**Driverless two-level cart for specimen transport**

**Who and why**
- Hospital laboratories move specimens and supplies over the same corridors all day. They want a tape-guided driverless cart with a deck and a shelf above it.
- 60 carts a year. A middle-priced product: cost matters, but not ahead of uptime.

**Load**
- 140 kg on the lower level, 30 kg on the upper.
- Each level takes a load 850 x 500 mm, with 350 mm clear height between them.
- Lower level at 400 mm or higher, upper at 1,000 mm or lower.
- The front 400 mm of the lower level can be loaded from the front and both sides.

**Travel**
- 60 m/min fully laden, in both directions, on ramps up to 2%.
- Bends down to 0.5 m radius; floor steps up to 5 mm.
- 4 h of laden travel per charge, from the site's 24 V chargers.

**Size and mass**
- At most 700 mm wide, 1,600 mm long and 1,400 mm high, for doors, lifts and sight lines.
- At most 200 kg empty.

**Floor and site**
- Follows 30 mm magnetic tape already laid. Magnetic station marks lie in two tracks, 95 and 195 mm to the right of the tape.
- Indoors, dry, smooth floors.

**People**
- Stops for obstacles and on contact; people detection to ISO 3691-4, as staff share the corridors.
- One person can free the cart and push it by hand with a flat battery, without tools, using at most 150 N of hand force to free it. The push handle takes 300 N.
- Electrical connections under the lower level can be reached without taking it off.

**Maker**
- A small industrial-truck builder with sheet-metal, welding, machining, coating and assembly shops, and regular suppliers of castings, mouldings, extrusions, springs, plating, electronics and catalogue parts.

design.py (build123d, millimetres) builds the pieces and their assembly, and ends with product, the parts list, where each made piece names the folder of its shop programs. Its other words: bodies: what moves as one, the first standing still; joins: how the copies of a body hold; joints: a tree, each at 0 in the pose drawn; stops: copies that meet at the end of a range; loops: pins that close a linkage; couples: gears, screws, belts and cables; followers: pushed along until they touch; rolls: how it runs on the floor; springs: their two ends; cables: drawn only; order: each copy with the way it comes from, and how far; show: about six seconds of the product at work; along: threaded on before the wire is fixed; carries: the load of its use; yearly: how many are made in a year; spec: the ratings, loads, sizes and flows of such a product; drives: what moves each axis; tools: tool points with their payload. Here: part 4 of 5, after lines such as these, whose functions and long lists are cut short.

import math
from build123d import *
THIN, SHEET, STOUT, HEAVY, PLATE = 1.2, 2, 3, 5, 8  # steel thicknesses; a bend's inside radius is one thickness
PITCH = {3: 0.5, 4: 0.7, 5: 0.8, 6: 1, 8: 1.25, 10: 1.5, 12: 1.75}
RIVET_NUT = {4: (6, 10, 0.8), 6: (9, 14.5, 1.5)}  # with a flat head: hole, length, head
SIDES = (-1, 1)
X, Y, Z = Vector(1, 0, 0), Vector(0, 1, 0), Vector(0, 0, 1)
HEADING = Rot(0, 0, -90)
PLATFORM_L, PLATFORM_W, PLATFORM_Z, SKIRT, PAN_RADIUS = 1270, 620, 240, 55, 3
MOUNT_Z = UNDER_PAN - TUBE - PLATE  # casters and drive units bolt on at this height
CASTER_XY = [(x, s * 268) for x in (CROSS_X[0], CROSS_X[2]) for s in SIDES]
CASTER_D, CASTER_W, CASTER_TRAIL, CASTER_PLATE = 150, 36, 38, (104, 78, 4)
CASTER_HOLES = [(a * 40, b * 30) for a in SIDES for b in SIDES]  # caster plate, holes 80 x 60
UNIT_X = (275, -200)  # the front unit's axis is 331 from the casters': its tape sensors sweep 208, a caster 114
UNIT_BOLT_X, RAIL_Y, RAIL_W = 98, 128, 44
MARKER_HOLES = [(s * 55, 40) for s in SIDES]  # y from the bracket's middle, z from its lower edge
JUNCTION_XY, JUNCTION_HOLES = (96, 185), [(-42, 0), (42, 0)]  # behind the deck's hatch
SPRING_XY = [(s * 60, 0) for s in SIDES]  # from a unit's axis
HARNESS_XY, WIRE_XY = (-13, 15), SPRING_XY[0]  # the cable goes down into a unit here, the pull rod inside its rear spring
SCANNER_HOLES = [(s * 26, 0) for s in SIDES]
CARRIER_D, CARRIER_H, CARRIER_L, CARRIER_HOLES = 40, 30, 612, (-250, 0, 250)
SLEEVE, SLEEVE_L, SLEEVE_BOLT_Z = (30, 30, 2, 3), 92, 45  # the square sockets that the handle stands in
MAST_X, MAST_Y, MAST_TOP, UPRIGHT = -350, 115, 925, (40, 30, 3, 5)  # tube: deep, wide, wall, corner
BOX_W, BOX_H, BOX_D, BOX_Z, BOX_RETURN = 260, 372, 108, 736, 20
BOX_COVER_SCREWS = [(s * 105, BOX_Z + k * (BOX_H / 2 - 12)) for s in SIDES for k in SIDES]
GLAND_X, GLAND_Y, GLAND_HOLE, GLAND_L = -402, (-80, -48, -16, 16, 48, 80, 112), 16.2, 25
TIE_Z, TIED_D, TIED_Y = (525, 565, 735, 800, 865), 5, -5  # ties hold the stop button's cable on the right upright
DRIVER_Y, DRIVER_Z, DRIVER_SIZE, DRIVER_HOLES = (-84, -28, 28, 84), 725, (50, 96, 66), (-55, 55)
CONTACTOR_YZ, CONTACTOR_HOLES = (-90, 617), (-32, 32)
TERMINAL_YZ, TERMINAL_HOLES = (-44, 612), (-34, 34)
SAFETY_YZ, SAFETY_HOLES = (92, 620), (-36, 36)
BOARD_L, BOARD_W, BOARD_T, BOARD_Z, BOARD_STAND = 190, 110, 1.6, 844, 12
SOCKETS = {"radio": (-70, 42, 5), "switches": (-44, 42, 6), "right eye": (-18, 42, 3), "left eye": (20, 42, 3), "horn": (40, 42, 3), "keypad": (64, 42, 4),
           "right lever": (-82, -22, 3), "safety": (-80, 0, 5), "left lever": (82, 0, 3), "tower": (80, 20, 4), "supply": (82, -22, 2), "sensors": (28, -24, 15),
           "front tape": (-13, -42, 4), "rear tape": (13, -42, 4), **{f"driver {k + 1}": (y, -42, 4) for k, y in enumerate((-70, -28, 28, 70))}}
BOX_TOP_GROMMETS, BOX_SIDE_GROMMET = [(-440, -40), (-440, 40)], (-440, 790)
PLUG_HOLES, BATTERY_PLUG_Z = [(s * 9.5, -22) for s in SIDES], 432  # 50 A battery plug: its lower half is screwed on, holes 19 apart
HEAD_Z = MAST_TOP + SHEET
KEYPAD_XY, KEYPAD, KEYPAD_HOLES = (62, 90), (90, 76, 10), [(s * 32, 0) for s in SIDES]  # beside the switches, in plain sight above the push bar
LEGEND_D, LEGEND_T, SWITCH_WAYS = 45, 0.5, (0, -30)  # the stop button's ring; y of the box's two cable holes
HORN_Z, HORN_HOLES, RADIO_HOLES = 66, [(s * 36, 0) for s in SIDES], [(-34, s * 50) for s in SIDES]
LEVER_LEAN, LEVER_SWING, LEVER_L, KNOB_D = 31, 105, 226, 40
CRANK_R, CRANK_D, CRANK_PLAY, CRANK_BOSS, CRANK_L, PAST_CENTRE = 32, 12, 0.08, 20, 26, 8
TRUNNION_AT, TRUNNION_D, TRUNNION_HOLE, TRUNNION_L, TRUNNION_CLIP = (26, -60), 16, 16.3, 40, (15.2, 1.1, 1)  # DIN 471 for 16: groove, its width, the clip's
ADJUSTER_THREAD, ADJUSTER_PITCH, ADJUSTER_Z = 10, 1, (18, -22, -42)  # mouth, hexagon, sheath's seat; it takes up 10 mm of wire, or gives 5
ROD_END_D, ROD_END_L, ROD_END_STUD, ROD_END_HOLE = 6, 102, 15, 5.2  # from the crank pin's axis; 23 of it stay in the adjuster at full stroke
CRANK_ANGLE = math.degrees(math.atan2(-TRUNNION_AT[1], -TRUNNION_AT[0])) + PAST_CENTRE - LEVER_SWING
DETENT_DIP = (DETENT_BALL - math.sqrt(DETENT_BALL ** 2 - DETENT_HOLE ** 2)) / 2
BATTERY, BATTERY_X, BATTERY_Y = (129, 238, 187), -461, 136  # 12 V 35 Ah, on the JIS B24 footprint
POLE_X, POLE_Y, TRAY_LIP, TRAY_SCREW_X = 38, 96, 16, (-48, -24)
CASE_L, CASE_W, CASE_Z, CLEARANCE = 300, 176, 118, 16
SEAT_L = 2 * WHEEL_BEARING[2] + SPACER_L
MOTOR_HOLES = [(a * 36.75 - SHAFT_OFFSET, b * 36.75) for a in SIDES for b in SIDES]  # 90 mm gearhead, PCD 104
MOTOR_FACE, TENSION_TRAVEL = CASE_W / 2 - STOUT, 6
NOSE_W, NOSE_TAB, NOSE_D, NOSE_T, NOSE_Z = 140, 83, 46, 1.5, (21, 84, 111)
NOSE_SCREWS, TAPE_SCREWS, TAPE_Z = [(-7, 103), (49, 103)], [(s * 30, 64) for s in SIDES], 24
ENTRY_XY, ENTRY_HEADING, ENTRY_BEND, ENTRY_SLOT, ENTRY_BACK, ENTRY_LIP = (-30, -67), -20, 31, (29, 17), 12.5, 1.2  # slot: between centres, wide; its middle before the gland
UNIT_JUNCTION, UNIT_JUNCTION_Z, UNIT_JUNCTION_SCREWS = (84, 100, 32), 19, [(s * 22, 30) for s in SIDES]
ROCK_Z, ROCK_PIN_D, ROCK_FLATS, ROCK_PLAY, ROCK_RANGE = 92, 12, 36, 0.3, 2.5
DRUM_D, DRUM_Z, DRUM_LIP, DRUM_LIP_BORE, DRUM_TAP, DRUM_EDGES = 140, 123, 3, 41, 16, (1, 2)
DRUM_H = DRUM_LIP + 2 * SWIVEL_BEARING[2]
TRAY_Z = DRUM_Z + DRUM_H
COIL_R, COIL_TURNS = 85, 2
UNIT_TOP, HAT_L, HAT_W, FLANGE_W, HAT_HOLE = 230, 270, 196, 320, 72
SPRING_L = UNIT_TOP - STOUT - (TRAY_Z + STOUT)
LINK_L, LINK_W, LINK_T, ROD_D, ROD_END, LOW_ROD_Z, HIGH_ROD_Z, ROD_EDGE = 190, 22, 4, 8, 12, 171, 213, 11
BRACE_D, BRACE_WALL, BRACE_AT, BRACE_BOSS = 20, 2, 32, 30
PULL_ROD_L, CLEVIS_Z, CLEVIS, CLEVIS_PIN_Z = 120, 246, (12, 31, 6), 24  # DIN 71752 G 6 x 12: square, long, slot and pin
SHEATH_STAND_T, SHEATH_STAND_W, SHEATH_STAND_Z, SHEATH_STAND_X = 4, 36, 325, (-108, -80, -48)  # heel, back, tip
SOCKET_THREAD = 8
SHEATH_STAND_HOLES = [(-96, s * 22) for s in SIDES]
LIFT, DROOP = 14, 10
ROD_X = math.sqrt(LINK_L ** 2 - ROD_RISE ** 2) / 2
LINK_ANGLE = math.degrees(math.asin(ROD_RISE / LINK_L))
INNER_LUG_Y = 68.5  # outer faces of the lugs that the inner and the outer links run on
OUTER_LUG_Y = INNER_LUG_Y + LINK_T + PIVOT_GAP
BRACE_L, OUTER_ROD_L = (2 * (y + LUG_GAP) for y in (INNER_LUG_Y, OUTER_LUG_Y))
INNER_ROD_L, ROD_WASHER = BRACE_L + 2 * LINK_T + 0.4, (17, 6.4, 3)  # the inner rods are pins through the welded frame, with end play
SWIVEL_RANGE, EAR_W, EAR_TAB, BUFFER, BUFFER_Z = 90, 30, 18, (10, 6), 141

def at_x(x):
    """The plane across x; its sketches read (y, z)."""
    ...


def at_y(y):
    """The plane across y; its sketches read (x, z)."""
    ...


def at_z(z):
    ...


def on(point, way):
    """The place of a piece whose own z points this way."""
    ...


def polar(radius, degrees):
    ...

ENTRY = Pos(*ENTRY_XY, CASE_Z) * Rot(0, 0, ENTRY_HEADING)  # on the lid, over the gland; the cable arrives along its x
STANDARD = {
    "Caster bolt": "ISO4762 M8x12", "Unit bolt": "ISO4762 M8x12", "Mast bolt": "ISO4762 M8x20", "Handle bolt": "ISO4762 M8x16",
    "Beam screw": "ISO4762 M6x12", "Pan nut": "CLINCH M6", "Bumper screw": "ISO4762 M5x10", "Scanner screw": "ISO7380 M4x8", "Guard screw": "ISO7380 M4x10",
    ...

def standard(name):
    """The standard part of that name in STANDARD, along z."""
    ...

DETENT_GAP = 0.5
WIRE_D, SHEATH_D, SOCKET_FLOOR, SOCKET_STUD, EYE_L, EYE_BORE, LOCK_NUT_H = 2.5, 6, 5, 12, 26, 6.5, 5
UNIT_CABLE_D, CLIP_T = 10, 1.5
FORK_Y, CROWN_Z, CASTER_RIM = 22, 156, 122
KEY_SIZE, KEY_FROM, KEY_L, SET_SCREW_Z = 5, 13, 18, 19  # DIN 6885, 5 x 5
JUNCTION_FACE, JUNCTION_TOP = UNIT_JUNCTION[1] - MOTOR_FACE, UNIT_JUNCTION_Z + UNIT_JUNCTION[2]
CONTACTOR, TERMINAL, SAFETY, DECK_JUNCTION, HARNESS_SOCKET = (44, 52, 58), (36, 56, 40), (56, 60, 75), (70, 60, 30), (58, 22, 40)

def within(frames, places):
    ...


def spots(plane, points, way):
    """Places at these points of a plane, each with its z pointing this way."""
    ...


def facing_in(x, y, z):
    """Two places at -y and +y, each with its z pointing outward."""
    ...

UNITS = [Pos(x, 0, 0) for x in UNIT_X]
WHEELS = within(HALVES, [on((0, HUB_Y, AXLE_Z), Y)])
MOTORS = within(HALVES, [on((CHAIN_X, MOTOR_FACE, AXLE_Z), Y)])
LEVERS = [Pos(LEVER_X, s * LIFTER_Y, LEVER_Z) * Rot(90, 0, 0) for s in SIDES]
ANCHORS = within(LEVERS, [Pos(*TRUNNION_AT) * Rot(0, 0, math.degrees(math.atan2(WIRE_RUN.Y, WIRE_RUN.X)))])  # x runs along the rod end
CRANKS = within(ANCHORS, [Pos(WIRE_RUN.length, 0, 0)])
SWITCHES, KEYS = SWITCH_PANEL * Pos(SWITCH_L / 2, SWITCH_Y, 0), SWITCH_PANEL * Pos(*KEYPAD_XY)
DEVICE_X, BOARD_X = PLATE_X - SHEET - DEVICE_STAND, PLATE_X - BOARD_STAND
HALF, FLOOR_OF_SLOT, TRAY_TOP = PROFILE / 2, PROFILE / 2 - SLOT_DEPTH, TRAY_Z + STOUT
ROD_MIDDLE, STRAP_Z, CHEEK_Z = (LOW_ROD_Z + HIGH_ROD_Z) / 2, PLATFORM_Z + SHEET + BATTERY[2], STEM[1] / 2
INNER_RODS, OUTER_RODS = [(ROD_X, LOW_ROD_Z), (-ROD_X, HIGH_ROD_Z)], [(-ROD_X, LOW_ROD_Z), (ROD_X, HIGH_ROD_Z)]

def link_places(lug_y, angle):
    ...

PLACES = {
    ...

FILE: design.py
    "Spring peg": within(UNITS, spots(at_z(UNIT_TOP - STOUT), SPRING_XY, -Z)),
    "Spring": within(UNITS, spots(at_z(TRAY_TOP), SPRING_XY, Z)),
    "Top bracket": UNITS,
    "Sheath stand nut": within(UNITS, spots(at_z(UNIT_TOP - STOUT), SHEATH_STAND_HOLES, -Z)),
    "Sheath stand": UNITS,
    "Sheath stand screw": within(UNITS, spots(at_z(UNIT_TOP + SHEATH_STAND_T), SHEATH_STAND_HOLES, Z)),
    "Sheath socket": within(UNITS, [Pos(*WIRE_XY, SHEATH_STAND_Z)]),
    "Sheath socket nut": within(UNITS, [on((*WIRE_XY, SHEATH_STAND_Z - SHEATH_STAND_T), -Z)]),
    "Unit bolt": within(UNITS, spots(at_z(MOUNT_Z - STOUT), [(a * UNIT_BOLT_X, b * RAIL_Y) for a in SIDES for b in SIDES], -Z)),
    "Rod bush": within(UNITS, [*facing_in(ROD_X, INNER_LUG_Y, LOW_ROD_Z), *facing_in(ROD_X, OUTER_LUG_Y, HIGH_ROD_Z)]),
    "Inner link": link_places(INNER_LUG_Y, LINK_ANGLE),
    "Link brace": within(UNITS, [Pos(0, 0, ROD_MIDDLE) * Rot(0, LINK_ANGLE, 0) * on((BRACE_AT, -BRACE_L / 2, 0), Y)]),
    "Outer link": link_places(OUTER_LUG_Y, -LINK_ANGLE),
    "Inner rod": within(UNITS, spots(at_y(0), INNER_RODS, Y)),
    "Outer rod": within(UNITS, spots(at_y(0), OUTER_RODS, Y)),

    "Inner rod washer": within(UNITS, [p for x, z in INNER_RODS for p in facing_in(x, INNER_ROD_L / 2, z)]),
    "Inner rod nut": within(UNITS, [p for x, z in INNER_RODS for p in facing_in(x, INNER_ROD_L / 2 + ROD_WASHER[2], z)]),
    "Outer rod nut": within(UNITS, [p for x, z in OUTER_RODS for p in facing_in(x, OUTER_ROD_L / 2 + LINK_T, z)]),
    "Link pivot": within(UNITS, facing_in(0, BRACE_L / 2 + LINK_T, ROD_MIDDLE)),
    "Link nut": within(UNITS, [on((0, s * BRACE_L / 2, ROD_MIDDLE), -s * Y) for s in SIDES]),
}


def placed(name, piece=None):
    piece = piece or standard(name)
    return [HEADING * place * piece for place in PLACES[name]]


# ================================================================ the product
GREY, SLATE, IVORY, ZINC = "#b2b4b8 paint", "#4a4d55 paint", "#e2e0d8 paint", "zinc steel"
DC01, S235, PROFILE_ALLOY, TURNING_STEEL = "steel DC01", "mild steel S235", "aluminium 6063-T6", "free-cutting steel 11SMnPb30"
MADE = {
    "Platform pan": (S235, "#bfc1c4 paint"), "Cross member": (S235, GREY), "Rib": (S235, GREY), "Caster pad": (S235, GREY), "Unit rail": (S235, GREY), "Mast pad": (S235, GREY), "Handle pad": (S235, GREY),
    "Corner guard": ("rubber EPDM", "black rubber"), "Marker bracket": ("aluminium 5052-H32", "#34363b paint"),
    "End panel": (DC01, GREY), "Scanner bracket": (DC01, GREY), "End beam": (S235, GREY), "Bumper carrier": (S235, GREY),
    "Deck long rail": (PROFILE_ALLOY, "aluminium"), "Shelf long rail": (PROFILE_ALLOY, "aluminium"),
    "Deck cross rail": (PROFILE_ALLOY, "aluminium"), "Shelf cross rail": (PROFILE_ALLOY, "aluminium"),
    "Deck leg": (PROFILE_ALLOY, "aluminium"), "Shelf post": (PROFILE_ALLOY, "aluminium"), "Shelf panel": ("aluminium 5052-H32", "aluminium"),
    "Deck cover": (DC01, GREY), "Deck front": (DC01, GREY), "Deck back": (DC01, GREY), "Deck hatch": (DC01, GREY),
    "Handle": (S235, IVORY), "Handle foot": (S235, GREY), "Handle socket": (S235, GREY), "Handle stay": (S235, IVORY),
    "Mast upright": (S235, GREY), "Mast base": (S235, GREY), "Head plate": (DC01, GREY),
    "Control box": (DC01, GREY), "Mounting plate": ("galvanised steel DX51D", ZINC), "Control cover": (DC01, GREY), "Logic board": ("FR4", "green plastic"),
    "Console": (DC01, GREY), "Switch panel": (DC01, GREY), "Switch box": (DC01, SLATE), "Radio stand": (DC01, GREY), "Tower bracket": (S235, GREY),
    "Lifter wing": (S235, GREY), "Lifter side": (S235, GREY), "Lifter inner side": (S235, GREY), "Trunnion": ("steel C45", ZINC), "Lever cheek": (S235, ZINC), "Lever stem": (S235, ZINC),
    "Battery tray": (DC01, GREY), "Battery strap": (S235, "black paint"),
    "Drive box": (S235, SLATE), "Bottom cover": (DC01, SLATE), "Chain wall": (S235, SLATE), "Chain guard": ("aluminium 5052-H32", SLATE), "Rocker lug": (S235, SLATE), "Stop pad": (S235, SLATE), "Sensor bracket": ("stainless steel 304", "stainless steel 304"),
    "Axle": ("hardened shaft steel", "steel"), "Wheel spacer": (TURNING_STEEL, ZINC), "Wheel centre": ("cast iron", "#1f5a3c paint"), "Tyre": ("rubber NR", "black rubber"),
    "Wheel sprocket": ("steel C45", "blackened steel"), "Kingpin": ("steel C45", "blackened steel"), "Rocker pin": ("alloy steel 42CrMo4", "steel"), "Swivel drum": ("aluminium 6061-T6", "black paint"),
    "Suspension tray": (S235, SLATE), "Top bracket": (S235, SLATE), "Spring peg": (S235, SLATE), "Inner link": ("structural steel S355", ZINC), "Link brace": (S235, ZINC), "Outer link": ("steel C45", ZINC),
    "Inner rod": (TURNING_STEEL, ZINC), "Outer rod": (TURNING_STEEL, ZINC), "Spring": ("spring steel", "#7d9a55 paint"), "Spring spigot": (TURNING_STEEL, ZINC), "Pot bracket": (DC01, ZINC),
    "Crank pin": ("steel C45", ZINC), "Sheath stand": (S235, ZINC),
}


def thread(d, start, end, male=False, pitch=None):
    return {"male": male, "d": d, "pitch": pitch or PITCH[d], "from": list(start), "to": list(end)}


def tapped(plane, points, d, depth):
    """The tapped holes of a bought unit; depth along the plane's normal."""
    return [thread(d, plane.from_local_coords(p), plane.from_local_coords((*p, depth))) for p in points]


def bought(name, finish, material, grams, threads=(), **more):
    return {"bought": name, "finish": finish, "material": material, "grams": grams, **({"threads": list(threads)} if threads else {}), **more}


def stud(d, start, end, pitch=None):
    return [thread(d, (0, 0, start), (0, 0, end), True, pitch)]


def bore(d, start, end, pitch=None):
    return [thread(d, (0, 0, start), (0, 0, end), False, pitch)]


CASTER = "swivel caster 150 x 36, rubber tyre, plate 104 x 78, 200 kg"
GEARMOTOR = "brushless gear motor 24 V 100 W 3000 rpm, 10:1, 90 mm frame, with spring brake and encoder"
SCANNER = "infrared area scanner 24 V 3 W, four fields chosen by two inputs, slow and stop outputs that are on while the field is clear"
TOWER = "signal tower 24 V 2 W, 40 mm, two LED tiers and buzzer, on a pole"
DETENT = "ball plunger M10 x 19, 6 mm ball, 2 mm stroke, 59 to 110 N"
SLOT_NUT = bought("slot nut M4 for slot 8", ZINC, "steel", 5, bore(4, -0.6, -6))
BLACK_SCREWS = ("Stop screw", "Guard screw", "Beam screw", "Sprocket set screw", "Pot set screw", "Rocker clip", "Clevis clip", "Stem screw")
BOUGHT = {
    "Caster plate": bought(CASTER, ZINC, "steel", 450), "Caster fork": bought(CASTER, "#a9b7c2 paint", "steel", 600),
    "Caster wheel": bought(CASTER, ZINC, "steel", 500), "Caster tyre": bought(CASTER, "black rubber", "rubber", 280),
    "Gearmotor": bought(GEARMOTOR, "#9a9da2 paint", "aluminium", 2800, tapped(at_z(0), MOTOR_HOLES, 6, -15)),
    "Motor cap": bought(GEARMOTOR, "#d5dce0 paint", "steel", 700), "Motor shaft": bought(GEARMOTOR, "steel", "steel", 100),
    "Key": bought("parallel key DIN 6885 B 5 x 5 x 18", "steel", "steel", 4),
    "Motor sprocket": bought("sprocket 06C, 13 teeth, hardened, bore 15 with keyway", "steel", "steel", 70, [thread(5, (14, 0, SET_SCREW_Z), (9.7, 0, SET_SCREW_Z))]),
    "Chain": bought("roller chain 06C, 42 links with joining link", "blackened steel", "steel", 130),
    "Wheel bearing inner": {"bought": "BEARING 6004"}, "Wheel bearing outer": {"bought": "BEARING 6004"},
    "Swivel bearing inner": {"bought": "BEARING 6005"}, "Swivel bearing outer": {"bought": "BEARING 6005"},
    "Axle circlip": bought("circlip DIN 471 20 x 1.2", "blackened steel", "spring steel", 1.3, flexible=True),
    "Kingpin circlip": bought("circlip DIN 471 25 x 1.2", "blackened steel", "spring steel", 1.9, flexible=True),
    "Rod bush": bought("flanged polymer plain bearing 8 x 10 x 3, flange 15 x 1", "#55585c plastic", "PA6-GF30", 0.3),
    "Link pivot": bought("shoulder screw DIN 923 M6 x 5", ZINC, "steel", 7, stud(6, 0, -9)), "Lever pivot": bought("shoulder screw DIN 923 M6 x 6", ZINC, "steel", 7, stud(6, 0, -9)),
    "Inner rod washer": bought("heavy washer DIN 7349 M6, 17 x 3", ZINC, "steel", 4.5),
    "Pivot shim": bought("shim ring DIN 988 8 x 14 x 0.5", "steel", "steel", 0.4),
    "Pivot spring": bought("pair of disc springs DIN 2093 20 x 8.2 x 0.9 in series, 2.9 free, 820 N at 2.2", "blackened steel", "spring steel", 4),
    "Friction ring": bought("friction lining ring 24 x 40 x 0.8", "#4a3b30 plastic", "phenolic laminate", 1),
    "Detent": bought(DETENT, "blackened steel", "steel", 7, stud(10, DETENT_GAP, DETENT_GAP + 19)), "Detent ball": bought(DETENT, "steel", "steel", 1),
    # a lift cable is 2.5 mm wire rope in a lined 6 mm sheath, made up with these four fittings. It lies wholly above the pan, and goes in last:
    # socket into the stand's slot and eye into the clevis; adjuster into the trunnion and rod end through the crank pin
    "Lever adjuster": bought("control cable adjuster M10 x 1 with guide for a 6 mm rod", ZINC, "steel", 35, stud(ADJUSTER_THREAD, *ADJUSTER_Z[:2], ADJUSTER_PITCH)),
    "Sheath socket": bought("control cable sheath socket M8", ZINC, "steel", 20, stud(SOCKET_THREAD, 0, -SOCKET_STUD)),
    "Rod end": bought("swaged control cable rod 6 mm, M5 end", "stainless steel", "stainless steel", 24, stud(5, ROD_END_STUD, 0)),
    "Wire eye": bought("swaged wire rope eye, 6.5 mm hole", ZINC, "steel", 7),
    "Adjuster nut": bought("thin nut DIN 439 M10 x 1", ZINC, "steel", 7, bore(ADJUSTER_THREAD, 0, LOCK_NUT_H, ADJUSTER_PITCH)),
    "Clevis": bought("clevis DIN 71752 G 6 x 12", ZINC, "steel", 15, bore(6, 0, CLEVIS[0])), "Clevis pin": bought("grooved clevis pin 6 x 12", ZINC, "steel", 4),
    "Trunnion clip": bought("circlip DIN 471 16 x 1", "blackened steel", "spring steel", 0.7, flexible=True), "Lever spacer": bought("spacer sleeve 14 x 8.4 x 20", ZINC, "steel", 15),
    "Cable clip": bought("P-clip for 10 mm cable, M5", "black plastic", "PA6", 2),
    "Upright nut": bought("knurled rivet nut M6, flat head", ZINC, "steel", 5, bore(6, RIVET_NUT[6][2], -RIVET_NUT[6][1])),
    "Hatch nut": bought("knurled rivet nut M4, flat head", ZINC, "steel", 2, bore(4, RIVET_NUT[4][2], -RIVET_NUT[4][1])),
    "Cover washer": bought("large washer ISO 7093 M4, 12 x 1", ZINC, "steel", 0.8), "Cable tie": bought("cable tie 200 x 4.8", "#e8e6df plastic", "PA6", 1),
    "Stop buffer": bought("self-adhesive rubber buffer 10 x 6", "black rubber", "rubber", 0.6),
    "Knob": bought("ball knob 40 with M8 stud", "black plastic", "bakelite", 65, stud(8, 0, -12)),
    "Pot": bought("contactless potentiometer 5 V, Hall type, flange mount, air gap 1 to 3 mm", "black plastic", "PBT", 15),
    "Pot shaft": bought("position magnet on a 6 mm stem", "steel", "stainless steel", 5),
    "Tape sensor": bought("magnetic guide sensor 24 V 1 W, RS-485", "black plastic", "ABS", 200, tapped(at_x(NOSE_D - NOSE_T), TAPE_SCREWS, 3, -9)),
    "Marker sensor": bought("magnetic marker sensor 24 V 0.5 W, two heads 100 apart, one output each", "black plastic", "ABS", 180, tapped(at_x(-STOUT), MARKER_HOLES, 4, -9)),
    "Scanner": bought(SCANNER, "black plastic", "PC", 300, tapped(at_x(0), SCANNER_HOLES, 4, 9)), "Scanner window": bought(SCANNER, "#8a4a18 plastic", "PC", 30),
    "Bumper strip": bought("tape switch bumper 612 long on its rail, 24 V, make contact, four-wire lead with M8 plug", "#77777f plastic", "PVC", 420, tapped(at_x(0), [(y, 0) for y in CARRIER_HOLES], 5, 11)),
    "Lever switch": bought("inductive proximity switch M8, 24 V, senses at 2 mm", "stainless steel", "stainless steel", 15, stud(8, 0, -2.5, 1)),
    "Photo sensor": bought("diffuse photoelectric sensor 24 V 1 W", "black plastic", "ABS", 70),
    "Unit junction": bought("junction box 84 x 100 x 32, 24 V, 24 spring terminals of 12 A, keyed sockets for two motors and two sensors", "black plastic", "PA6", 220,
                            [thread(16, (*ENTRY_XY, JUNCTION_TOP), (*ENTRY_XY, JUNCTION_TOP - 10), pitch=1.5), *tapped(at_y(-MOTOR_FACE), UNIT_JUNCTION_SCREWS, 4, -10)]),
    "Cable entry": {"bought": "GLAND M16", "finish": "black plastic"}, "Entry grommet": bought("oval rubber grommet 46 x 17 for 3 mm sheet", "black rubber", "rubber", 2),
    "Deck junction": bought("sensor distribution box, 9 keyed sockets, 24 V 2 A", "black plastic", "PA6", 120),
    "Harness socket": bought("keyed, latching connector pair with foot, 2 x 12 crimp contacts at 4.2 mm, for 1 mm2, 24 V 12 A", "black plastic", "PA6", 60),
    "Motor driver": bought("brushless motor driver 24 V 100 W, 10 A peak, RS-485, with soft start, brake output and torque-off input", "#30343a paint", "aluminium", 480),
    "Contactor": bought("DC contactor 24 V 60 A, coil 24 V 6 W, with mirror contact", "black plastic", "PBT", 400),
    "Terminal block": bought("fuse block 24 V 40 A with minus bar, mini blade fuses 4 x 15 A and 3 A", "#8d9096 plastic", "PA6", 120),
    "Safety controller": bought("safety controller 24 V 3 W, two channels, 12 sinking inputs with manual or automatic reset, test pulses for stop buttons and four-wire edges, 2 outputs of 2 A", "#d9b520 plastic", "PC", 250),
    "Gland": {"bought": "GLAND M16", "finish": "black plastic"}, "Gland nut": bought("gland lock nut M16 x 1.5", "black plastic", "PA6", 2, bore(16, 0, 5, 1.5)),
    "Battery": bought("sealed lead battery 12 V 35 Ah", "black plastic", "PP", 12000,
                      [thread(6, (POLE_X, s * POLE_Y, BATTERY[2] + 4), (POLE_X, s * POLE_Y, BATTERY[2] + 18), True) for s in SIDES]),
    "Fuse holder": bought("battery pole fuse holder with 40 A fuse", "#8f1f22 plastic", "PA6", 60),
    "Pole cap": bought("insulating cap for an M6 battery pole", "black rubber", "rubber", 5),
    "Battery plug": bought("keyed two-pole battery plug pair 50 A", "#8f1f22 plastic", "PC", 80),
    "Keypad": bought("station keypad with display 24 V 2 W, RS-485", "#30343a plastic", "ABS", 220, tapped(at_z(0), KEYPAD_HOLES, 4, 8)),
    "Stop button": bought("emergency stop button 22 mm, latching, two break contacts 24 V 3 A", "#c0281e plastic", "PA6", 55, stud(22, 0, -14, 1.5)),
    "Start button": bought("push button 22 mm 24 V 3 A", "black plastic", "PA6", 35, stud(22, 0, -14, 1.5)),
    "Button nut": bought("ring nut M22 x 1.5", "black plastic", "PA6", 3, bore(22, 0, 7, 1.5)),
    "Stop ring": bought("emergency stop legend ring 45 for a 22 mm button", "#e6c319 plastic", "PC", 1), "Panel plug": bought("blind plug 20", "black plastic", "LDPE", 2),
    "Power switch": {"bought": "SWITCH rocker"}, "Power lamp": bought("panel LED 8 mm 24 V", "#c0281e plastic", "PC", 3),
    "Horn": bought("melody horn 24 V 4 W", "#cfcdc9 plastic", "ABS", 240, tapped(at_x(0), HORN_HOLES, 4, 9)),
    "Radio": bought("radio modem 2.4 GHz 24 V 3 W, RS-232C", "#4660ae plastic", "ABS", 350, tapped(at_z(0), RADIO_HOLES, 4, 9)),
    "Tower": bought(TOWER, "#dedbd2 plastic", "ABS", 260, stud(12, 0, -14)),
    "Amber tier": bought(TOWER, "#e09a1a plastic", "PC", 25), "Red tier": bought(TOWER, "#c0281e plastic", "PC", 25),
    "Cover nut": SLOT_NUT, "Shelf nut": SLOT_NUT, "Gusset nut": bought("slot nut M6 for slot 8", ZINC, "steel", 5, bore(6, -0.6, -6)),
    "Gusset": bought("die-cast corner bracket 64 x 64 for 30 mm profile", "aluminium", "aluminium", 65),
    "Rail cap": bought("profile end cap 30 x 30", "#b2b4b8 plastic", "PA6", 2),
    "Beam plug": bought("ribbed tube plug 45 x 45", "black plastic", "LDPE", 12), "Carrier plug": bought("ribbed tube plug 40 x 30", "#c4c6c9 plastic", "LDPE", 5),
    "Blind plug": bought("blind plug 20", "black plastic", "LDPE", 2), "Bumper grommet": bought("rubber grommet 18 for 4 mm sheet", "black rubber", "rubber", 2),
    "Grommet": bought("rubber grommet 25 for 2 mm sheet", "black rubber", "rubber", 3), "Harness grommet": bought("rubber grommet 64 for 2 mm sheet", "black rubber", "rubber", 6),
    "Deck grommet": bought("self-gripping edge trim for 1.2 mm sheet, 270 long", "black plastic", "PVC", 10, flexible=True),
    "Small grommet": bought("rubber grommet 16 for 2 mm sheet", "black rubber", "rubber", 1), "Box grommet": bought("rubber grommet 16 for 3 mm sheet", "black rubber", "rubber", 1),
    **{name: {"bought": size, "finish": "blackened steel" if name in BLACK_SCREWS else ZINC} for name, size in STANDARD.items()},
}


def numbers(name, share=(0, 1)):
    """The indices of a piece's copies: all, or the k-th of n equal shares, or those of a slice."""
    count = len(PLACES[name])
    return range(count)[share] if isinstance(share, slice) else range(share[0] * count // share[1], (share[0] + 1) * count // share[1])


def copies(names, share=(0, 1)):
    return [f"{name}-{k + 1}" for name in names.split(", ") for k in numbers(name, share)]


def joined(many, host, how, share=(0, 1), host_share=(0, 1)):
    """Joins each copy to its host; the copies are dealt out evenly."""
    guests, hosts = copies(many, share), copies(host, host_share)
    return [[guest, hosts[k * len(hosts) // len(guests)], how] for k, guest in enumerate(guests)]


def world(vector):
    """A point or a direction of the cart, as the cart stands."""
    return [round(v, 4) + 0.0 for v in (HEADING * Pos(Vector(vector))).position]


def turn(name, k, way):
    """A direction of the piece, as it lies in the cart."""
    return (Location((0, 0, 0), PLACES[name][k].orientation) * Pos(way)).position


def along(copy, *moves):
    """A step that brings one copy in by these moves, given from its place outward."""
    return {"put": [copy], "path": [world(move) for move in moves]}


def fit(names, way=Z, travel=60, share=(0, 1), path=None):
    """Steps that put these copies on from a direction, or along a path, of their own. Several names are the parts of one bought unit."""
    names, steps = names.split(", "), {}
    for k in numbers(names[0], share):
        how = {"path": [world(turn(names[0], k, move)) for move in path]} if path else {"from": world(turn(names[0], k, way)), "travel": travel}
        step = steps.setdefault(k if names[1:] else str(how), {"put": [], **how})
        step["put"] += [f"{name}-{k + 1}" for name in names]
    return list(steps.values())


def aside(name, steps, way=None, travel=0, path=None):
    """A group that is built aside, and then put on."""
    return [{"group": name, "steps": steps}, along("@" + name, *path) if path else {"put": ["@" + name], "from": world(way), "travel": travel}]


UNIT_NAMES, DRIVE_NAMES = ("front", "rear"), ("front left", "front right", "rear left", "rear right")
CASTER_NAMES = [f"{end} {side} caster" for end in UNIT_NAMES for side in ("right", "left")]


def drive_steps(k):
    """One motor, wheel and chain."""
    one, outward = (k, 4), turn("Wheel centre", k, Z)
    rings = "Wheel bearing outer, Wheel bearing inner"
    wheel = [*fit("Wheel centre", share=one), *fit("Tyre", share=one),
             *fit(rings, -Z, 70, (2 * k, 8)), *fit("Wheel spacer", -Z, 70, (2 * k, 8)), *fit(rings, -Z, 30, (2 * k + 1, 8)),
             *fit("Wheel sprocket", -Z, 20, one), *fit("Sprocket screw", share=one)]
    return [*fit("Gearmotor, Motor cap, Motor shaft", share=one, path=[-Z * 42, Y * 110]), *fit("Motor washer", share=one), *fit("Motor bolt", share=one),
            *fit("Key", X, 8, one), *fit("Motor sprocket", share=one), *fit("Sprocket set screw", travel=10, share=one),
            *fit("Wheel spacer", Z, 100, (2 * k + 1, 8)), *aside(DRIVE_NAMES[k] + " wheel set", wheel, outward, 80), *fit("Axle circlip", share=one),
            {"put": copies("Chain", one), "in_place": "wound"}]


def outer_frame_steps(one):
    """Two rods, then a link on each side: it slides in from the rear and on to the studs."""
    links = [along(link, Y * s * (ROD_END + 1), -X * HAT_L) for link, s in zip(copies("Outer link", one), SIDES)]
    return [*fit("Outer rod", travel=260, share=one), *links, *fit("Outer rod nut", travel=100, share=one)]


def unit_steps(k):
    one, low, high, name = (k, 2), (2 * k, 4), (2 * k + 1, 4), UNIT_NAMES[k]
    rings = "Swivel bearing outer, Swivel bearing inner"
    cover = [*fit("Bottom cover", share=one), *fit("Bottom cover nut", travel=10, share=one)]
    drum = [*fit("Swivel drum", share=one), *fit(rings, share=one)]
    tray = [*fit("Suspension tray", share=one), *fit("Rod bush", travel=10, share=low), *fit("Cable clip nut", travel=10, share=one), *fit("Stop buffer", travel=10, share=one)]
    inner = [*fit("Link brace", share=one), *fit("Inner link", share=one)]
    bracket = [*fit("Top bracket", share=one), *fit("Spring peg", share=one), *fit("Rod bush", travel=40, share=high), *fit("Sheath stand nut", travel=10, share=one)]
    junction = [*fit("Unit junction", share=one), *fit("Cable entry", share=one)]
    pot = [*fit("Pot bracket", share=one), *fit("Pot nut", travel=10, share=one)]
    return [*fit("Drive box", share=one), *fit("Rocker lug", -Z, 110, one), *fit("Chain wall", Y, 60, one), *fit("Stop pad", -Z, 110, one),
            *fit("Sensor bracket nut", travel=5, share=one), *fit("Chain guard nut", travel=5, share=one), *fit("Box grommet", travel=10, share=one),
            *aside(name + " stop screw set", [*fit("Stop screw", share=one), *fit("Stop screw nut", -Z, 20, one)], Z, 20),
            *fit("Entry grommet", travel=10, share=one), *fit("Kingpin", -Z, 160, one), *fit("Rocker pin", -Z, 200, one), *fit("Rocker clip", -X, 100, one),
            *fit("Axle", travel=280, share=one), *aside(name + " junction set", junction, -Z, 70), *fit("Unit junction screw", share=one),
            *drive_steps(2 * k), *drive_steps(2 * k + 1),
            *aside(name + " bottom cover set", cover, -Z, 40), *fit("Bottom cover screw", share=one),
            *fit("Chain guard", X, 210, one), *fit("Chain guard screw", share=one),
            *[step for n in (2 * k, 2 * k + 1) for step in aside(f"tape sensor set {n + 1}", [*fit("Sensor bracket", share=(n, 4)), *fit("Tape sensor", -X, 60, (n, 4)),
                                                                                              *fit("Tape sensor screw", share=(n, 4))], turn("Sensor bracket", n, X), 30)],
            *fit("Sensor bracket screw", share=one),
            *aside(name + " drum set", drum, Z, 60), *fit("Kingpin circlip", share=one), *aside(name + " tray set", tray, Z, 40),
            *fit("Pot shaft", share=one), *fit("Pot set screw", travel=10, share=one),
            *aside(name + " pot bracket set", pot, Z, 60), *fit("Drum screw", share=one), *fit("Pot", share=one), *fit("Pot screw", share=one),
            *fit("Cable clip", share=one), *fit("Cable clip screw", share=one), *fit("Spring spigot", share=one), *fit("Spigot screw", share=one),
            *fit("Pull rod", share=one), *fit("Spigot nut", travel=100, share=one),
            *fit("Spring", travel=110, share=one), *aside(name + " inner frame", inner, Z, 90), *aside(name + " bracket set", bracket, Z, 80),
            *fit("Inner rod", travel=260, share=one), *fit("Inner rod washer", travel=100, share=one), *fit("Inner rod nut", travel=100, share=one), *outer_frame_steps(one),
            *fit("Link pivot", travel=100, share=one),
            *[along(nut, -Y * s * 42, Z * 80) for nut, s in zip(copies("Link nut", one), SIDES)],
            *fit("Clevis nut", share=one), *fit("Clevis", share=one), *fit("Sheath stand", -X, 60, one), *fit("Sheath stand screw", travel=100, share=one)]


def end_steps(k):
    one, outward, name = (k, 2), turn("End panel", k, X), UNIT_NAMES[k]
    panel = [*fit("End panel", share=one), *fit("Scanner bracket", -X, 90, one), *fit("Bumper carrier", X, 20, one), *fit("Blind plug", share=one), *fit("Bumper grommet", -Z, 10, one),
             *fit("Scanner, Scanner window", X, 70, one), *fit("Scanner screw", share=one), *fit("Carrier plug", share=one), *fit("Bumper strip", X, 20, one), *fit("Bumper screw", share=one)]
    return [*aside(name + " end housing", panel, outward, 100), *fit("End beam", X, 20, one), *fit("Beam screw", share=one), *fit("Beam plug", share=one)]


def lever_steps(k):
    one = (k, 2)
    lever = [*fit("Lever stem", share=one), *fit("Lever cheek", Z, 20, (2 * k, 4)), *fit("Lever cheek", -Z, 20, (2 * k + 1, 4)),
             *fit("Stem screw", share=one), *fit("Stem nut", share=one), *fit("Knob", share=one),
             *fit("Lever spacer", Y, 30, one), *fit("Lever bolt", share=one), *fit("Lever nut", share=one), *fit("Crank pin", -Z, 30, one)]
    return [*aside(UNIT_NAMES[k] + " lever set", lever, -X, 110), *fit("Pivot shim", -X, 90, one), *fit("Pivot spring", travel=10, share=one), *fit("Lever pivot", travel=16, share=one),
            *[along(f"Pivot nut-{n + 1}", turn("Pivot nut", n, Z) * 6.5, -X * 110) for n in numbers("Pivot nut", one)],
            *fit("Detent, Detent ball", travel=8, share=one), *fit("Detent nut", travel=18, share=one), *fit("Lever switch", travel=8, share=one),
            *fit("Trunnion", Z * -SIDES[k], 45, one), *fit("Trunnion clip", travel=10, share=one)]


def lift_cable_steps(k):
    """The made-up cable is hooked on to the unit, then on to its lever."""
    one, name = (k, 2), UNIT_NAMES[k]
    socket = [*fit("Sheath socket", share=one), *fit("Sheath socket nut", travel=15, share=one)]
    adjuster = [*fit("Lever adjuster", share=one), *fit("Adjuster nut", -Z, 40, one), *fit("Rod end", travel=60, share=one)]
    return [*aside(name + " socket set", socket, X, 30), *fit("Wire eye", X, 30, one), *fit("Clevis pin", travel=20, share=one), *fit("Clevis clip", -X, 20, one),
            *aside(name + " adjuster set", adjuster, turn("Rod end", k, -Z), 110), *fit("Rod end nut", travel=70, share=one)]


PLATE_STEPS = [*fit("Mounting plate"), *fit("Device standoff", -Z, 20), *fit("Board standoff", -Z, 20), *fit("Motor driver", travel=110), *fit("Contactor", travel=110),
               *fit("Terminal block", travel=110), *fit("Safety controller", travel=110), *fit("Device screw", travel=110), *fit("Logic board", travel=110), *fit("Board screw", travel=110)]
CONTROL_STEPS = [*fit("Control box"), *[along(nut, X * 6, Z * (BOX_Z - z) / 4, -X * 40) for nut, (_, z) in zip(copies("Box nut"), BOX_COVER_SCREWS)],
                 *fit("Box nut", share=slice(4, None), travel=10), *fit("Gland"), *fit("Gland nut", path=[Z * 30, -X * 120]), *fit("Grommet", share=slice(-2, None)), *fit("Small grommet", share=slice(2)),
                 *aside("mounting plate set", PLATE_STEPS, -X, 130), *fit("Box side screw")]
STAND_STEPS = [*fit("Radio stand"), *fit("Photo sensor nut", travel=10), *fit("Horn", X), *fit("Horn screw"), *fit("Radio"), *fit("Radio screw")]
SWITCH_STEPS = [*fit("Switch panel"), *fit("Stay nut", travel=10), *fit("Stop ring"), *fit("Stop button"), *fit("Start button"), *fit("Panel plug"), *fit("Button nut"), *fit("Power switch"), *fit("Power lamp"),
                *fit("Switch box", -Z), *fit("Switch box nut"), *fit("Small grommet", -Z, 10, slice(2, None)), *fit("Switch box screw"), *fit("Keypad"), *fit("Keypad screw")]
MAST_STEPS = [*fit("Mast base"), *fit("Mast upright"), *aside("head plate set", [*fit("Head plate"), *fit("Head nut"), *fit("Panel nut")], Z, 40),
              *fit("Lifter wing", -X), *fit("Lifter side", -X), *fit("Lifter inner side", -X),
              *fit("Upright nut"), *fit("Friction ring", path=[-Z * 5, -X * 90]), *fit("Battery plug"), *fit("Plug screw")]
HEAD_STEPS = [*lever_steps(0), *lever_steps(1), *lift_cable_steps(0), *lift_cable_steps(1),
              *aside("control unit", CONTROL_STEPS, path=[-Z * 3, -X * 200]), *fit("Box bolt", travel=110), *fit("Control cover", -X), *fit("Box cover screw"),
              *fit("Tower bracket", Y), *fit("Tower screw"),
              *aside("radio set", STAND_STEPS, Z, 30), *fit("Stand screw"), *fit("Photo sensor", X), *fit("Photo sensor screw"),
              along("Console-1", Z * 60), *aside("switch set", SWITCH_STEPS, Z, 220), *fit("Head screw", travel=15),
              *fit("Panel screw", travel=15), *[{"put": [tie], "in_place": "tied"} for tie in copies("Cable tie")]]
COVER_STEPS = [*fit("Deck cover"), *fit("Deck front", X), *fit("Deck back", -X), *fit("Deck grommet", -Y, 120)]
DECK_STEPS = [*fit("Deck long rail", share=(0, 2)), *fit("Deck cross rail", Z), *fit("Cover nut", X, 560, slice(4)), *fit("Deck long rail", Y, share=(1, 2)),
              *fit("Cover nut", X, 960, slice(4, None)),
              *fit("Frame screw"), *fit("Deck leg", -X), *fit("Leg screw"), *aside("deck cover set", COVER_STEPS, Z, 230),
              {"put": copies("Cover washer"), "from": world(-Z), "travel": 220}, *fit("Cover screw"), *fit("Hatch nut"),
              *fit("Shelf post", X), *fit("Post screw", travel=220), *fit("Gusset nut", X, 60, slice(2, 4))]
SHELF_STEPS = [*fit("Shelf long rail", share=(0, 2)), *fit("Shelf cross rail", Z), *fit("Shelf nut", X, 560), *fit("Shelf long rail", Y, share=(1, 2)),
               *fit("Gusset nut", X, 430, slice(2)), *fit("Shelf frame screw"), *fit("Rail cap")]
ORDER = [
    *fit("Platform pan"), *fit("Pan nut"), *fit("Small pan nut"), *fit("Cross member", -Z), *fit("Mast pad", -Z), *fit("Handle pad", -Z), *fit("Rib", -Z), *fit("Caster pad", -Z), *fit("Unit rail", -Z),
    *fit("Grommet", share=slice(-2)), *fit("Harness grommet"),
    *fit("Caster plate, Caster fork, Caster wheel, Caster tyre", -Z), *[along(bolt, -Z * 13, Y * 2 * hole[1]) for bolt, hole in zip(copies("Caster bolt"), CASTER_HOLES * 4)],
    *[step for k, name in enumerate(UNIT_NAMES) for step in aside(name + " unit", unit_steps(k), -Z, 340)], *fit("Unit bolt", travel=14),
    *aside("marker set", [*fit("Marker bracket"), *fit("Marker sensor", -X), *fit("Marker screw")], -Z, 200), *fit("Marker bolt", travel=14),
    *end_steps(0), *end_steps(1), *fit("Corner guard"), *fit("Guard screw"), *fit("Deck junction"), *fit("Harness socket"), *fit("Junction screw"),
    *fit("Battery tray"), *fit("Tray screw"), *fit("Strap rod", travel=230),
    *aside("mast", MAST_STEPS, Z, 30), *fit("Mast bolt"), *HEAD_STEPS,
    *[step for k in (0, 1) for step in aside(f"handle socket set {k + 1}", [*fit("Handle foot", share=(k, 2)), *fit("Handle socket", share=(k, 2))], Z, 30)], *fit("Handle bolt", travel=120),
    *aside("handle set", [*fit("Handle"), *fit("Handle stay", X)], path=[Z * (SLEEVE_L + 5), -X * 200]), *fit("Socket bolt"), *fit("Socket nut", travel=15), *fit("Stay screw"),
    *fit("Tower, Amber tier, Red tier"), *fit("Tower nut", travel=20),
    *fit("Battery", path=[Z * 20, -X * 250]), *fit("Battery strap", path=[Z * 25, -X * 150]), *fit("Strap nut", path=[Z * 25, -X * 150]),
    *fit("Fuse holder", travel=25), *fit("Pole nut", travel=20), *fit("Pole cap", travel=20),
    *aside("deck", [*DECK_STEPS, *aside("shelf", SHELF_STEPS, Z, 30), *fit("Post top screw"), *fit("Gusset", X - Z), *fit("Gusset screw"), *fit("Shelf panel"), *fit("Shelf screw")],
           path=[Z * 140, X * 40]), *fit("Foot screw", travel=20), *fit("Deck hatch"), *fit("Hatch screw"),
]

JOINS = [
    # MIG welds: chassis, mast, handle and drive units
    *joined("Cross member, Mast pad, Handle pad", "Platform pan", "weld"), *joined("Mast pad, Handle pad", "Cross member", "weld", host_share=(2, 3)),
    *[[pad, f"Cross member-{1 if k < 2 else 3}", "weld"] for k, pad in enumerate(copies("Caster pad"))],
    *joined("Rib", "Platform pan", "weld"), *joined("Rib", "Mast pad", "weld", slice(4, None)),
    *[[rib, f"Cross member-{n + (1 if k < 2 else 2)}", "weld"] for k, rib in enumerate(copies("Rib")) for n in (0, 1)],
    *[[rail, member, "weld"] for rail in copies("Unit rail") for member in copies("Cross member")],
    *joined("Mast upright", "Mast base", "weld"), *joined("Mast upright", "Head plate", "weld"), *joined("Lifter wing", "Mast upright", "weld"),
    *joined("Lifter side", "Lifter wing", "weld"), *joined("Lifter inner side", "Lifter wing", "weld"),
    *joined("Handle socket", "Handle foot", "weld"), *joined("Handle stay", "Handle", "weld"),
    *joined("Rocker lug", "Drive box", "weld"), *joined("Chain wall", "Drive box", "weld"), *joined("Stop pad", "Drive box", "weld"), *joined("Inner link", "Link brace", "weld"), *joined("Spring peg", "Top bracket", "weld"),
    # TIG at the deck's corners and along the bumper carriers, spot welds on the scanner brackets
    *joined("Deck front, Deck back", "Deck cover", "weld"), *joined("Scanner bracket", "End panel", "weld"), *joined("Bumper carrier", "End panel", "weld"),
    *joined("Tyre", "Wheel centre", "overmould"),
    *joined("Wheel bearing outer", "Wheel centre", "press"), *joined("Swivel bearing outer", "Swivel drum", "press"),
    *[join for k in (0, 1) for n, host in enumerate(("Suspension tray", "Top bracket")) for join in joined("Rod bush", host, "press", (2 * k + n, 4), (k, 2))],
    *joined("Friction ring", "Lifter side", "glue"), *joined("Stop buffer", "Suspension tray", "glue"),
    # self-clinching nuts and standoffs: the sheet flows into their undercut, which is not drawn
    *[join for nuts, sheet in (("Pan nut, Small pan nut", "Platform pan"), ("Head nut, Panel nut", "Head plate"), ("Box nut", "Control box"), ("Stay nut", "Switch panel"), ("Switch box nut", "Switch box"),
                               ("Photo sensor nut", "Radio stand"), ("Bottom cover nut", "Bottom cover"), ("Sensor bracket nut", "Drive box"), ("Chain guard nut", "Drive box"), ("Pot nut", "Pot bracket"),
                               ("Cable clip nut", "Suspension tray"), ("Sheath stand nut", "Top bracket"),
                               ("Device standoff, Board standoff", "Mounting plate")) for join in joined(nuts, sheet, "press")],
    *joined("Upright nut", "Mast upright", "crimp"), *joined("Hatch nut", "Deck cover", "crimp"), *joined("Deck grommet", "Deck back", "clamp"),
    *joined("Cable tie", "Mast upright", "tie", host_share=(0, 2)), *joined("Pole cap", "Battery", "press"),
    *joined("Beam plug", "End beam", "press"), *joined("Carrier plug", "Bumper carrier", "press"),
    *[[cap, f"Shelf long rail-{1 + k % 2}", "press"] for k, cap in enumerate(copies("Rail cap"))],
    *joined("Blind plug", "End panel", "snap"), *joined("Power lamp, Power switch, Panel plug", "Switch panel", "snap"),
]

WIRE_STROKE = math.hypot(*TRUNNION_AT) + CRANK_R - math.dist(polar(CRANK_R, CRANK_ANGLE), TRUNNION_AT)  # to dead centre
BODIES, JOINTS, LOOPS, COUPLES, FOLLOWERS, STOPS, SPRINGS = {"frame": copies("Platform pan")}, [], [], [], [], [], []


def joint(name, carrier, parts, at, axis, kind="hinge", **more):
    BODIES[name] = parts
    JOINTS.append({"name": name, "type": kind, "on": carrier, "moves": name, "at": world(at), "axis": world(axis), **more})


for k, (name, x) in enumerate(zip(UNIT_NAMES, UNIT_X)):
    one, low = (k, 2), (2 * k, 4)
    lever, lift, outer, inner, swivel, rocker = (f"{name} {word}" for word in ("lever", "lift", "outer links", "inner links", "swivel", "rocker"))
    catch = [f"Detent ball-{k + 1}", f"Lever cheek-{2 + k}"]
    joint(lever, "frame", copies("Lever cheek, Lever stem, Stem screw, Stem nut, Knob, Lever spacer, Lever bolt, Lever nut, Lever pivot, Pivot nut", one), LEVERS[k].position, -Y,
          range=[0, LEVER_SWING], holds_by=catch)
    joint(name + " trunnion", "frame", copies("Trunnion, Trunnion clip, Lever adjuster, Adjuster nut", one), ANCHORS[k].position, -Y)
    joint(name + " rod end", name + " trunnion", copies("Rod end, Rod end nut, Crank pin", one), ANCHORS[k].position, turn("Rod end", k, Z), "slide")
    LOOPS.append({"between": [lever, name + " rod end"], "at": world(CRANKS[k].position), "axis": world(Y)})
    joint(name + " detent", "frame", catch[:1], PLACES["Detent"][k].position, turn("Detent", k, Z), "slide", range=[0, DETENT_DIP])
    FOLLOWERS.append({"joint": name + " detent", "between": catch, "toward": -1})
    joint(lift, "frame", copies("Suspension tray, Swivel drum, Swivel bearing outer, Pot bracket, Drum screw, Pot, Pot screw, Pot nut, Spring spigot, Spigot screw, Spigot nut, "
                                "Pull rod, Clevis nut, Clevis, Clevis pin, Clevis clip, Cable clip, Cable clip screw, Cable clip nut, Stop buffer", one) + copies("Rod bush", low), (x, 0, TRAY_Z), Z, "slide", range=[-DROOP, LIFT])
    joint(name + " wire eye", lift, copies("Wire eye", one), PLACES["Wire eye"][k].position, Y, slack=True)
    joint(outer, "frame", copies("Outer link, Outer rod, Outer rod nut", one), (x + ROD_X, 0, HIGH_ROD_Z), Y)
    joint(inner, lift, copies("Inner link, Link brace, Inner rod, Inner rod washer, Inner rod nut, Link pivot, Link nut", one), (x + ROD_X, 0, LOW_ROD_Z), Y)
    joint(swivel, lift, copies("Kingpin, Swivel bearing inner, Kingpin circlip, Pot shaft, Pot set screw", one), (x, 0, DRUM_Z + DRUM_H / 2), Z, range=[-SWIVEL_RANGE, SWIVEL_RANGE])
    joint(rocker, swivel, copies("Drive box, Rocker lug, Rocker pin, Rocker clip, Unit junction, Unit junction screw, Cable entry, Entry grommet, Box grommet, "
                                 "Axle, Gearmotor, Motor cap, Motor washer, Motor bolt, Chain, "
                                 "Wheel bearing inner, Wheel spacer, Axle circlip, Bottom cover, Bottom cover nut, Bottom cover screw, Sensor bracket, Sensor bracket screw, Sensor bracket nut, "
                                 "Tape sensor, Tape sensor screw, Stop pad, Stop screw, Stop screw nut, Chain wall, Chain guard, Chain guard nut, Chain guard screw", one), (x, 0, ROCK_Z), X, range=[-ROCK_RANGE, ROCK_RANGE],
          after={lever: LEVER_SWING})  # it rocks whenever the floor is uneven; on a level one only when raised
    LOOPS.append({"between": [inner, outer], "at": world((x, 0, ROD_MIDDLE)), "axis": world(Y)})
    LOOPS += [{"between": pair, "type": "slot", "at": world((x - ROD_X, 0, z)), "axis": world(Y), "along": world(X)} for pair, z in (([lift, outer], LOW_ROD_Z), (["frame", inner], HIGH_ROD_Z))]
    COUPLES.append({"follows": lift, "drive": name + " rod end", "ratio": LIFT / WIRE_STROKE, "cable": True})
    STOPS += [{"joint": lever, "at": angle, "between": [copies("Lever cheek", one)[0], f"Lifter wing-{k + 1}"]} for angle in (0, LEVER_SWING)]
    STOPS.append({"joint": lift, "at": -DROOP, "between": [copies("Outer rod", one)[0], f"Suspension tray-{k + 1}"]})
    STOPS += [{"joint": swivel, "at": s * SWIVEL_RANGE, "between": [f"Stop screw-{k + 1}", buffer]} for s, buffer in zip(SIDES, copies("Stop buffer", one))]
    STOPS += [{"joint": rocker, "at": s * ROCK_RANGE, "between": copies("Drive box, Kingpin", one)} for s in SIDES]
    SPRINGS += [{"copy": spring, "from": [lift, world((x + u, v, TRAY_TOP))], "to": ["frame", world((x + u, v, TRAY_TOP + SPRING_L))]}
                for spring, (u, v) in zip(copies("Spring", one), SPRING_XY)]
for k, name in enumerate(DRIVE_NAMES):
    one, rocker = (k, 4), UNIT_NAMES[k // 2] + " rocker"
    joint(name + " wheel", rocker, copies("Wheel centre, Tyre, Wheel sprocket, Sprocket screw, Wheel bearing outer", one), (WHEELS[k] * Pos(0, 0, SEAT_L / 2)).position, Y)
    joint(name + " motor", rocker, copies("Motor shaft, Key, Motor sprocket, Sprocket set screw", one), MOTORS[k].position, Y)
    COUPLES.append({"follows": name + " motor", "drive": name + " wheel", "between": copies("Motor sprocket, Wheel sprocket", one), "belt": f"Chain-{k + 1}"})
for k, (name, (x, y)) in enumerate(zip(CASTER_NAMES, CASTER_XY)):
    joint(name, "frame", copies("Caster fork", (k, 4)), (x, y, CROWN_Z + 8), Z)
    joint(name + " wheel", name, copies("Caster wheel, Caster tyre", (k, 4)), (x - CASTER_TRAIL, y, CASTER_D / 2), Y)


def cable(d, *corners, finish="black rubber", radius=0):
    """A cable along straight runs with round corners. A body's name among the corners says what carries those after it."""
    body, marks = "frame", []
    for corner in corners:
        if isinstance(corner, str):
            body = corner
        else:
            marks.append((body, Vector(corner)))
    runs = [b - a for (_, a), (_, b) in zip(marks, marks[1:])]
    through = [(*marks[0], runs[0])]
    for (body, corner), before, after in zip(marks[1:], runs, runs[1:]):
        back = (radius or 3.1 * d) * math.tan(math.radians(before.get_angle(after)) / 2)
        through += [(body, corner - before.normalized() * back, before), (body, corner + after.normalized() * back, after)]
    through.append((*marks[-1], runs[-1]))
    return {"d": d, "finish": finish, "through": [[body, world(point), world(way.normalized())] for body, point, way in through]}


def at(place, *points):
    """Points of a piece or a unit, as they lie in the product."""
    return [(place * Pos(*point)).position for point in points]


def to_socket(name, x):
    """The last run of a cable, from this depth in the control box on to a socket of the board."""
    y, z, _ = SOCKETS[name]
    return [(x, y, BOARD_Z + z), (BOARD_X - BOARD_T - 7, y, BOARD_Z + z)]


def from_above(k, dx, dy):
    """Down through one of the control box's top grommets."""
    x, y = BOX_TOP_GROMMETS[k]
    return [(x + dx, y + dy, HEAD_Z + 28), (x + dx, y + dy, HEAD_Z - 20)]


def from_gland(k, z):
    """From this height in the control box down through a gland."""
    return [(GLAND_X, GLAND_Y[k], z), (GLAND_X, GLAND_Y[k], 495)]


def into_deck(y, z):
    """Down between the uprights and through the middle arch of the deck's rear wall."""
    return [(-356, y, 440), (-356, y, z), (-280, y, z)]

def to_junction(k, z):
    """Down into one of the nine sockets of the deck's junction."""
    x, y = JUNCTION_XY[0] + 22 * (k % 3 - 1), JUNCTION_XY[1] + 19 * (k // 3 - 1)
    return [(x, y, z), (x, y, PLATFORM_Z + DECK_JUNCTION[2])]


def bridge(x, start, end, z):
    """In the control box, from one terminal (y, z) to another, by a run at this height."""
    return [(x, *start), (x, start[0], z), (x, end[0], z), (x, *end)]


# Rails
#   24 V, 40 A: two 12 V 35 Ah batteries in series, pole fuse 40 A, keyed plug; leads 10 mm2.
#   24 V drives, 22 A rated and 35 A peak, with 1 A for the four brakes: from that rail through the contactor and the fuse block's 15 A fuses to the drivers.
#   24 V control, 1.5 A: from the contactor's battery side through a 3 A fuse, the board's 2 A fuse and the power switch. 5 V, 1 A: from the board's converter.
#   The board measures the battery, and stops the cart when it is flat. To charge, the battery's half of the plug goes on the charger.
# Loads and inputs
#   Four motors, each with brake and encoder: one driver each (10 A peak, soft start, brake output); unit harness, harness socket, unit cable, unit junction, motor lead.
#   A unit's harness and cable have six cores of 1 mm2 for the two motors, and 18 thin ones for their sensors and brakes and the tape sensors.
#   The crimped contacts of the fixed harnesses go into their housings after passing the glands.
#   Drivers and keypad: RS-485 on the board. Radio: RS-232C.
#   Like plugs have like pins: drivers, keypad and tape sensors share one four-way bus plug (JST XH; a driver's lead leaves the 24 V way empty).
#   Horn, tower and radio have JST PH plugs of three, four and five ways, which fit no other socket.
#   Four tape sensors: 24 V control and RS-485 from the board's two tape sockets, by a four-core branch of each unit's harness; they stay on when the drives are cut.
#   Two steering sensors (5 V), the marker sensor's two heads, two scanners: board inputs, by deck junction and sensor trunk.
#   The scanners' field inputs, two each: the board's high-side outputs, by the same trunk.
#   Start button, two lever switches: board inputs. Tower, horn: board outputs. The drivers need no fan.
# Stop circuit: the safety controller's, on two channels, past the processor. One channel holds the contactor, the other the drivers' torque-off inputs;
# either stops the drives and closes the brakes.
#   Latching, until the start button resets it: both contacts of the stop button, by its own cable; both bumpers (make contact, four wires), by the guard cable;
#   the contactor's mirror contact; and a 24 V pulse train from the board's high-side output, which ends if its program hangs.
#   Not latching: the scanners' stop outputs, by the guard cable. They hold torque-off alone and do not bar the reset; 2 s after the field is clear, the horn sounds and the cart goes on.
#   Fields, beyond the bumper, by the speed ordered: with both inputs low 0.8 m (60 m/min; laden it stops in 0.7, delay included); with one or the other high
#   0.3 m (30 m/min; 0.23) or 0.1 m (10 m/min, for docking and queues; 0.05); with both high none, for the trailing end and at rest. A broken wire only lengthens a field.
POLE_Z, LEAD_X, PLUG_MIDDLE_Y = PLATFORM_Z + SHEET + BATTERY[2] + 18, BATTERY_X + POLE_X, -MAST_Y - UPRIGHT[1] / 2 - 8
OUTER_POLE_Y, INNER_POLE_Y = BATTERY_Y + POLE_Y, BATTERY_Y - POLE_Y
PLUG_TOP, PLUG_FOOT, SOCKET_TOP = BATTERY_PLUG_Z + 41, BATTERY_PLUG_Z - 41, PLATFORM_Z + HARNESS_SOCKET[2]
(CONTACTOR_FOOT, _), (TERMINAL_FOOT, TERMINAL_TOP), (SAFETY_FOOT, SAFETY_TOP), (DRIVER_FOOT, DRIVER_TOP) = (
    (z - size[1] / 2, z + size[1] / 2) for z, size in ((CONTACTOR_YZ[1], CONTACTOR), (TERMINAL_YZ[1], TERMINAL), (SAFETY_YZ[1], SAFETY), (DRIVER_Z, DRIVER_SIZE)))
RED, BLUE = "#9c1c1c plastic", "#4a6ea8 plastic"
PLUG_X, IN_BOX, IN_DECK = (MAST_X - 9, MAST_X + 9), (-420, -432, -444), (268, 284, 300)
TIED_XY, MOTOR_X, FORK_Z, SHEATH_Z, SHEATH_TOP = (MAST_X + (UPRIGHT[0] + TIED_D) / 2 + 0.1, TIED_Y - MAST_Y), -422, 635, 335, 415
# the unit cable's coil starts a little past the place where it dives, and a little higher, since its second turn comes down to the lid there
DIVE = (ENTRY * Pos(-ENTRY_BEND, 0)).position
COIL_END, COIL_STEPS = math.degrees(math.atan2(DIVE.Y, DIVE.X)), 18  # steps a turn
COIL_LIFT = {1: 16, 2: 13, 17: 11, 18: 11, 19: 5, 20: 1}  # over the lid, by step; otherwise one cable for the upper turn, none for the lower
COIL = [(*polar(COIL_R, COIL_END + 360 * k / COIL_STEPS), CASE_Z + UNIT_CABLE_D / 2 + COIL_LIFT.get(k, UNIT_CABLE_D * (k < COIL_STEPS))) for k in range(1, COIL_TURNS * COIL_STEPS - 1)]
CABLES = [
    # series link; plus and minus to the plug; from the plug to contactor and fuse block
    cable(7, (LEAD_X, -OUTER_POLE_Y, POLE_Z), (LEAD_X, -OUTER_POLE_Y, 500), (-460, -120, 525), (-460, 150, 480), (LEAD_X, OUTER_POLE_Y, 480), (LEAD_X, OUTER_POLE_Y, POLE_Z)),
    cable(7, (LEAD_X, INNER_POLE_Y + 78, POLE_Z), (LEAD_X, 150, POLE_Z), (-440, 150, 495), (-440, -110, 485), (-405, -150, 512), (PLUG_X[0], PLUG_MIDDLE_Y, 512),
          (PLUG_X[0], PLUG_MIDDLE_Y, PLUG_TOP), finish=RED),
    cable(7, (LEAD_X, -INNER_POLE_Y, POLE_Z), (LEAD_X, -INNER_POLE_Y, 472), (LEAD_X, -160, 472), (-420, -170, 535), (PLUG_X[1], PLUG_MIDDLE_Y, 535), (PLUG_X[1], PLUG_MIDDLE_Y, PLUG_TOP)),
    cable(7, *from_gland(0, CONTACTOR_FOOT), (-383, -176, 475), (-383, -176, 355), (PLUG_X[0], PLUG_MIDDLE_Y, 355), (PLUG_X[0], PLUG_MIDDLE_Y, PLUG_FOOT), finish=RED),
    cable(7, *from_gland(1, TERMINAL_FOOT), (-386, PLUG_MIDDLE_Y, 455), (-386, PLUG_MIDDLE_Y, 330), (PLUG_X[1], PLUG_MIDDLE_Y, 330), (PLUG_X[1], PLUG_MIDDLE_Y, PLUG_FOOT)),
    cable(7, (GLAND_X, CONTACTOR_YZ[0] + CONTACTOR[0] / 2, TERMINAL_YZ[1]), (GLAND_X, TERMINAL_YZ[0] - TERMINAL[0] / 2, TERMINAL_YZ[1]), finish=RED),
    # board: its supply from ahead of the contactor, and the sensors' trunk from the deck's junction
    cable(4, (-391, CONTACTOR_YZ[0] + CONTACTOR[0] / 2, TERMINAL_YZ[1]), (-391, TERMINAL_YZ[0] - TERMINAL[0] / 2, TERMINAL_YZ[1]), finish=RED),
    cable(4, (DEVICE_X - TERMINAL[2], TERMINAL_YZ[0], 625), (-452, TERMINAL_YZ[0], 625), (-452, SOCKETS["supply"][0], 770), *to_socket("supply", -452)),
    cable(9, *to_socket("sensors", -460)[::-1], (-460, GLAND_Y[4], 630), *from_gland(4, 572), *into_deck(52, 275), (-200, 52, 275), *to_junction(3, 305)),
    # safety controller: stop button, guard cable, contactor, the drivers' torque-off, and the board
    cable(TIED_D, *at(SWITCHES, (0, -11, -26), (0, SWITCH_WAYS[1], -26), (-62, SWITCH_WAYS[1], -26)), (-470, -100, 965), (-440, TIED_XY[1], 940), (-321, TIED_XY[1], 940),
          (*TIED_XY, 880), (*TIED_XY, 495), (TIED_XY[0], GLAND_Y[5], 495), *from_gland(5, SAFETY_FOOT)[::-1]),
    cable(6, *from_gland(6, SAFETY_FOOT), *into_deck(68, 275), (-200, 68, 275), *to_junction(6, 300)),
    cable(4, (-453, SAFETY_YZ[0] - SAFETY[0] / 2, 600), (-453, CONTACTOR_YZ[0], 600), (DEVICE_X - CONTACTOR[2], CONTACTOR_YZ[0], 600)),
    cable(3, (IN_BOX[1], SAFETY_YZ[0], SAFETY_TOP), (IN_BOX[1], SAFETY_YZ[0], DRIVER_FOOT)),
    *[cable(3, *bridge(IN_BOX[1], (a + 8, DRIVER_FOOT), (b - 8, DRIVER_FOOT), 666)) for a, b in zip(DRIVER_Y, DRIVER_Y[1:])],
    cable(4, (DEVICE_X - SAFETY[2], SAFETY_YZ[0], 630), (-470, SAFETY_YZ[0], 630), (-470, SOCKETS["safety"][0], 790), *to_socket("safety", -470)),
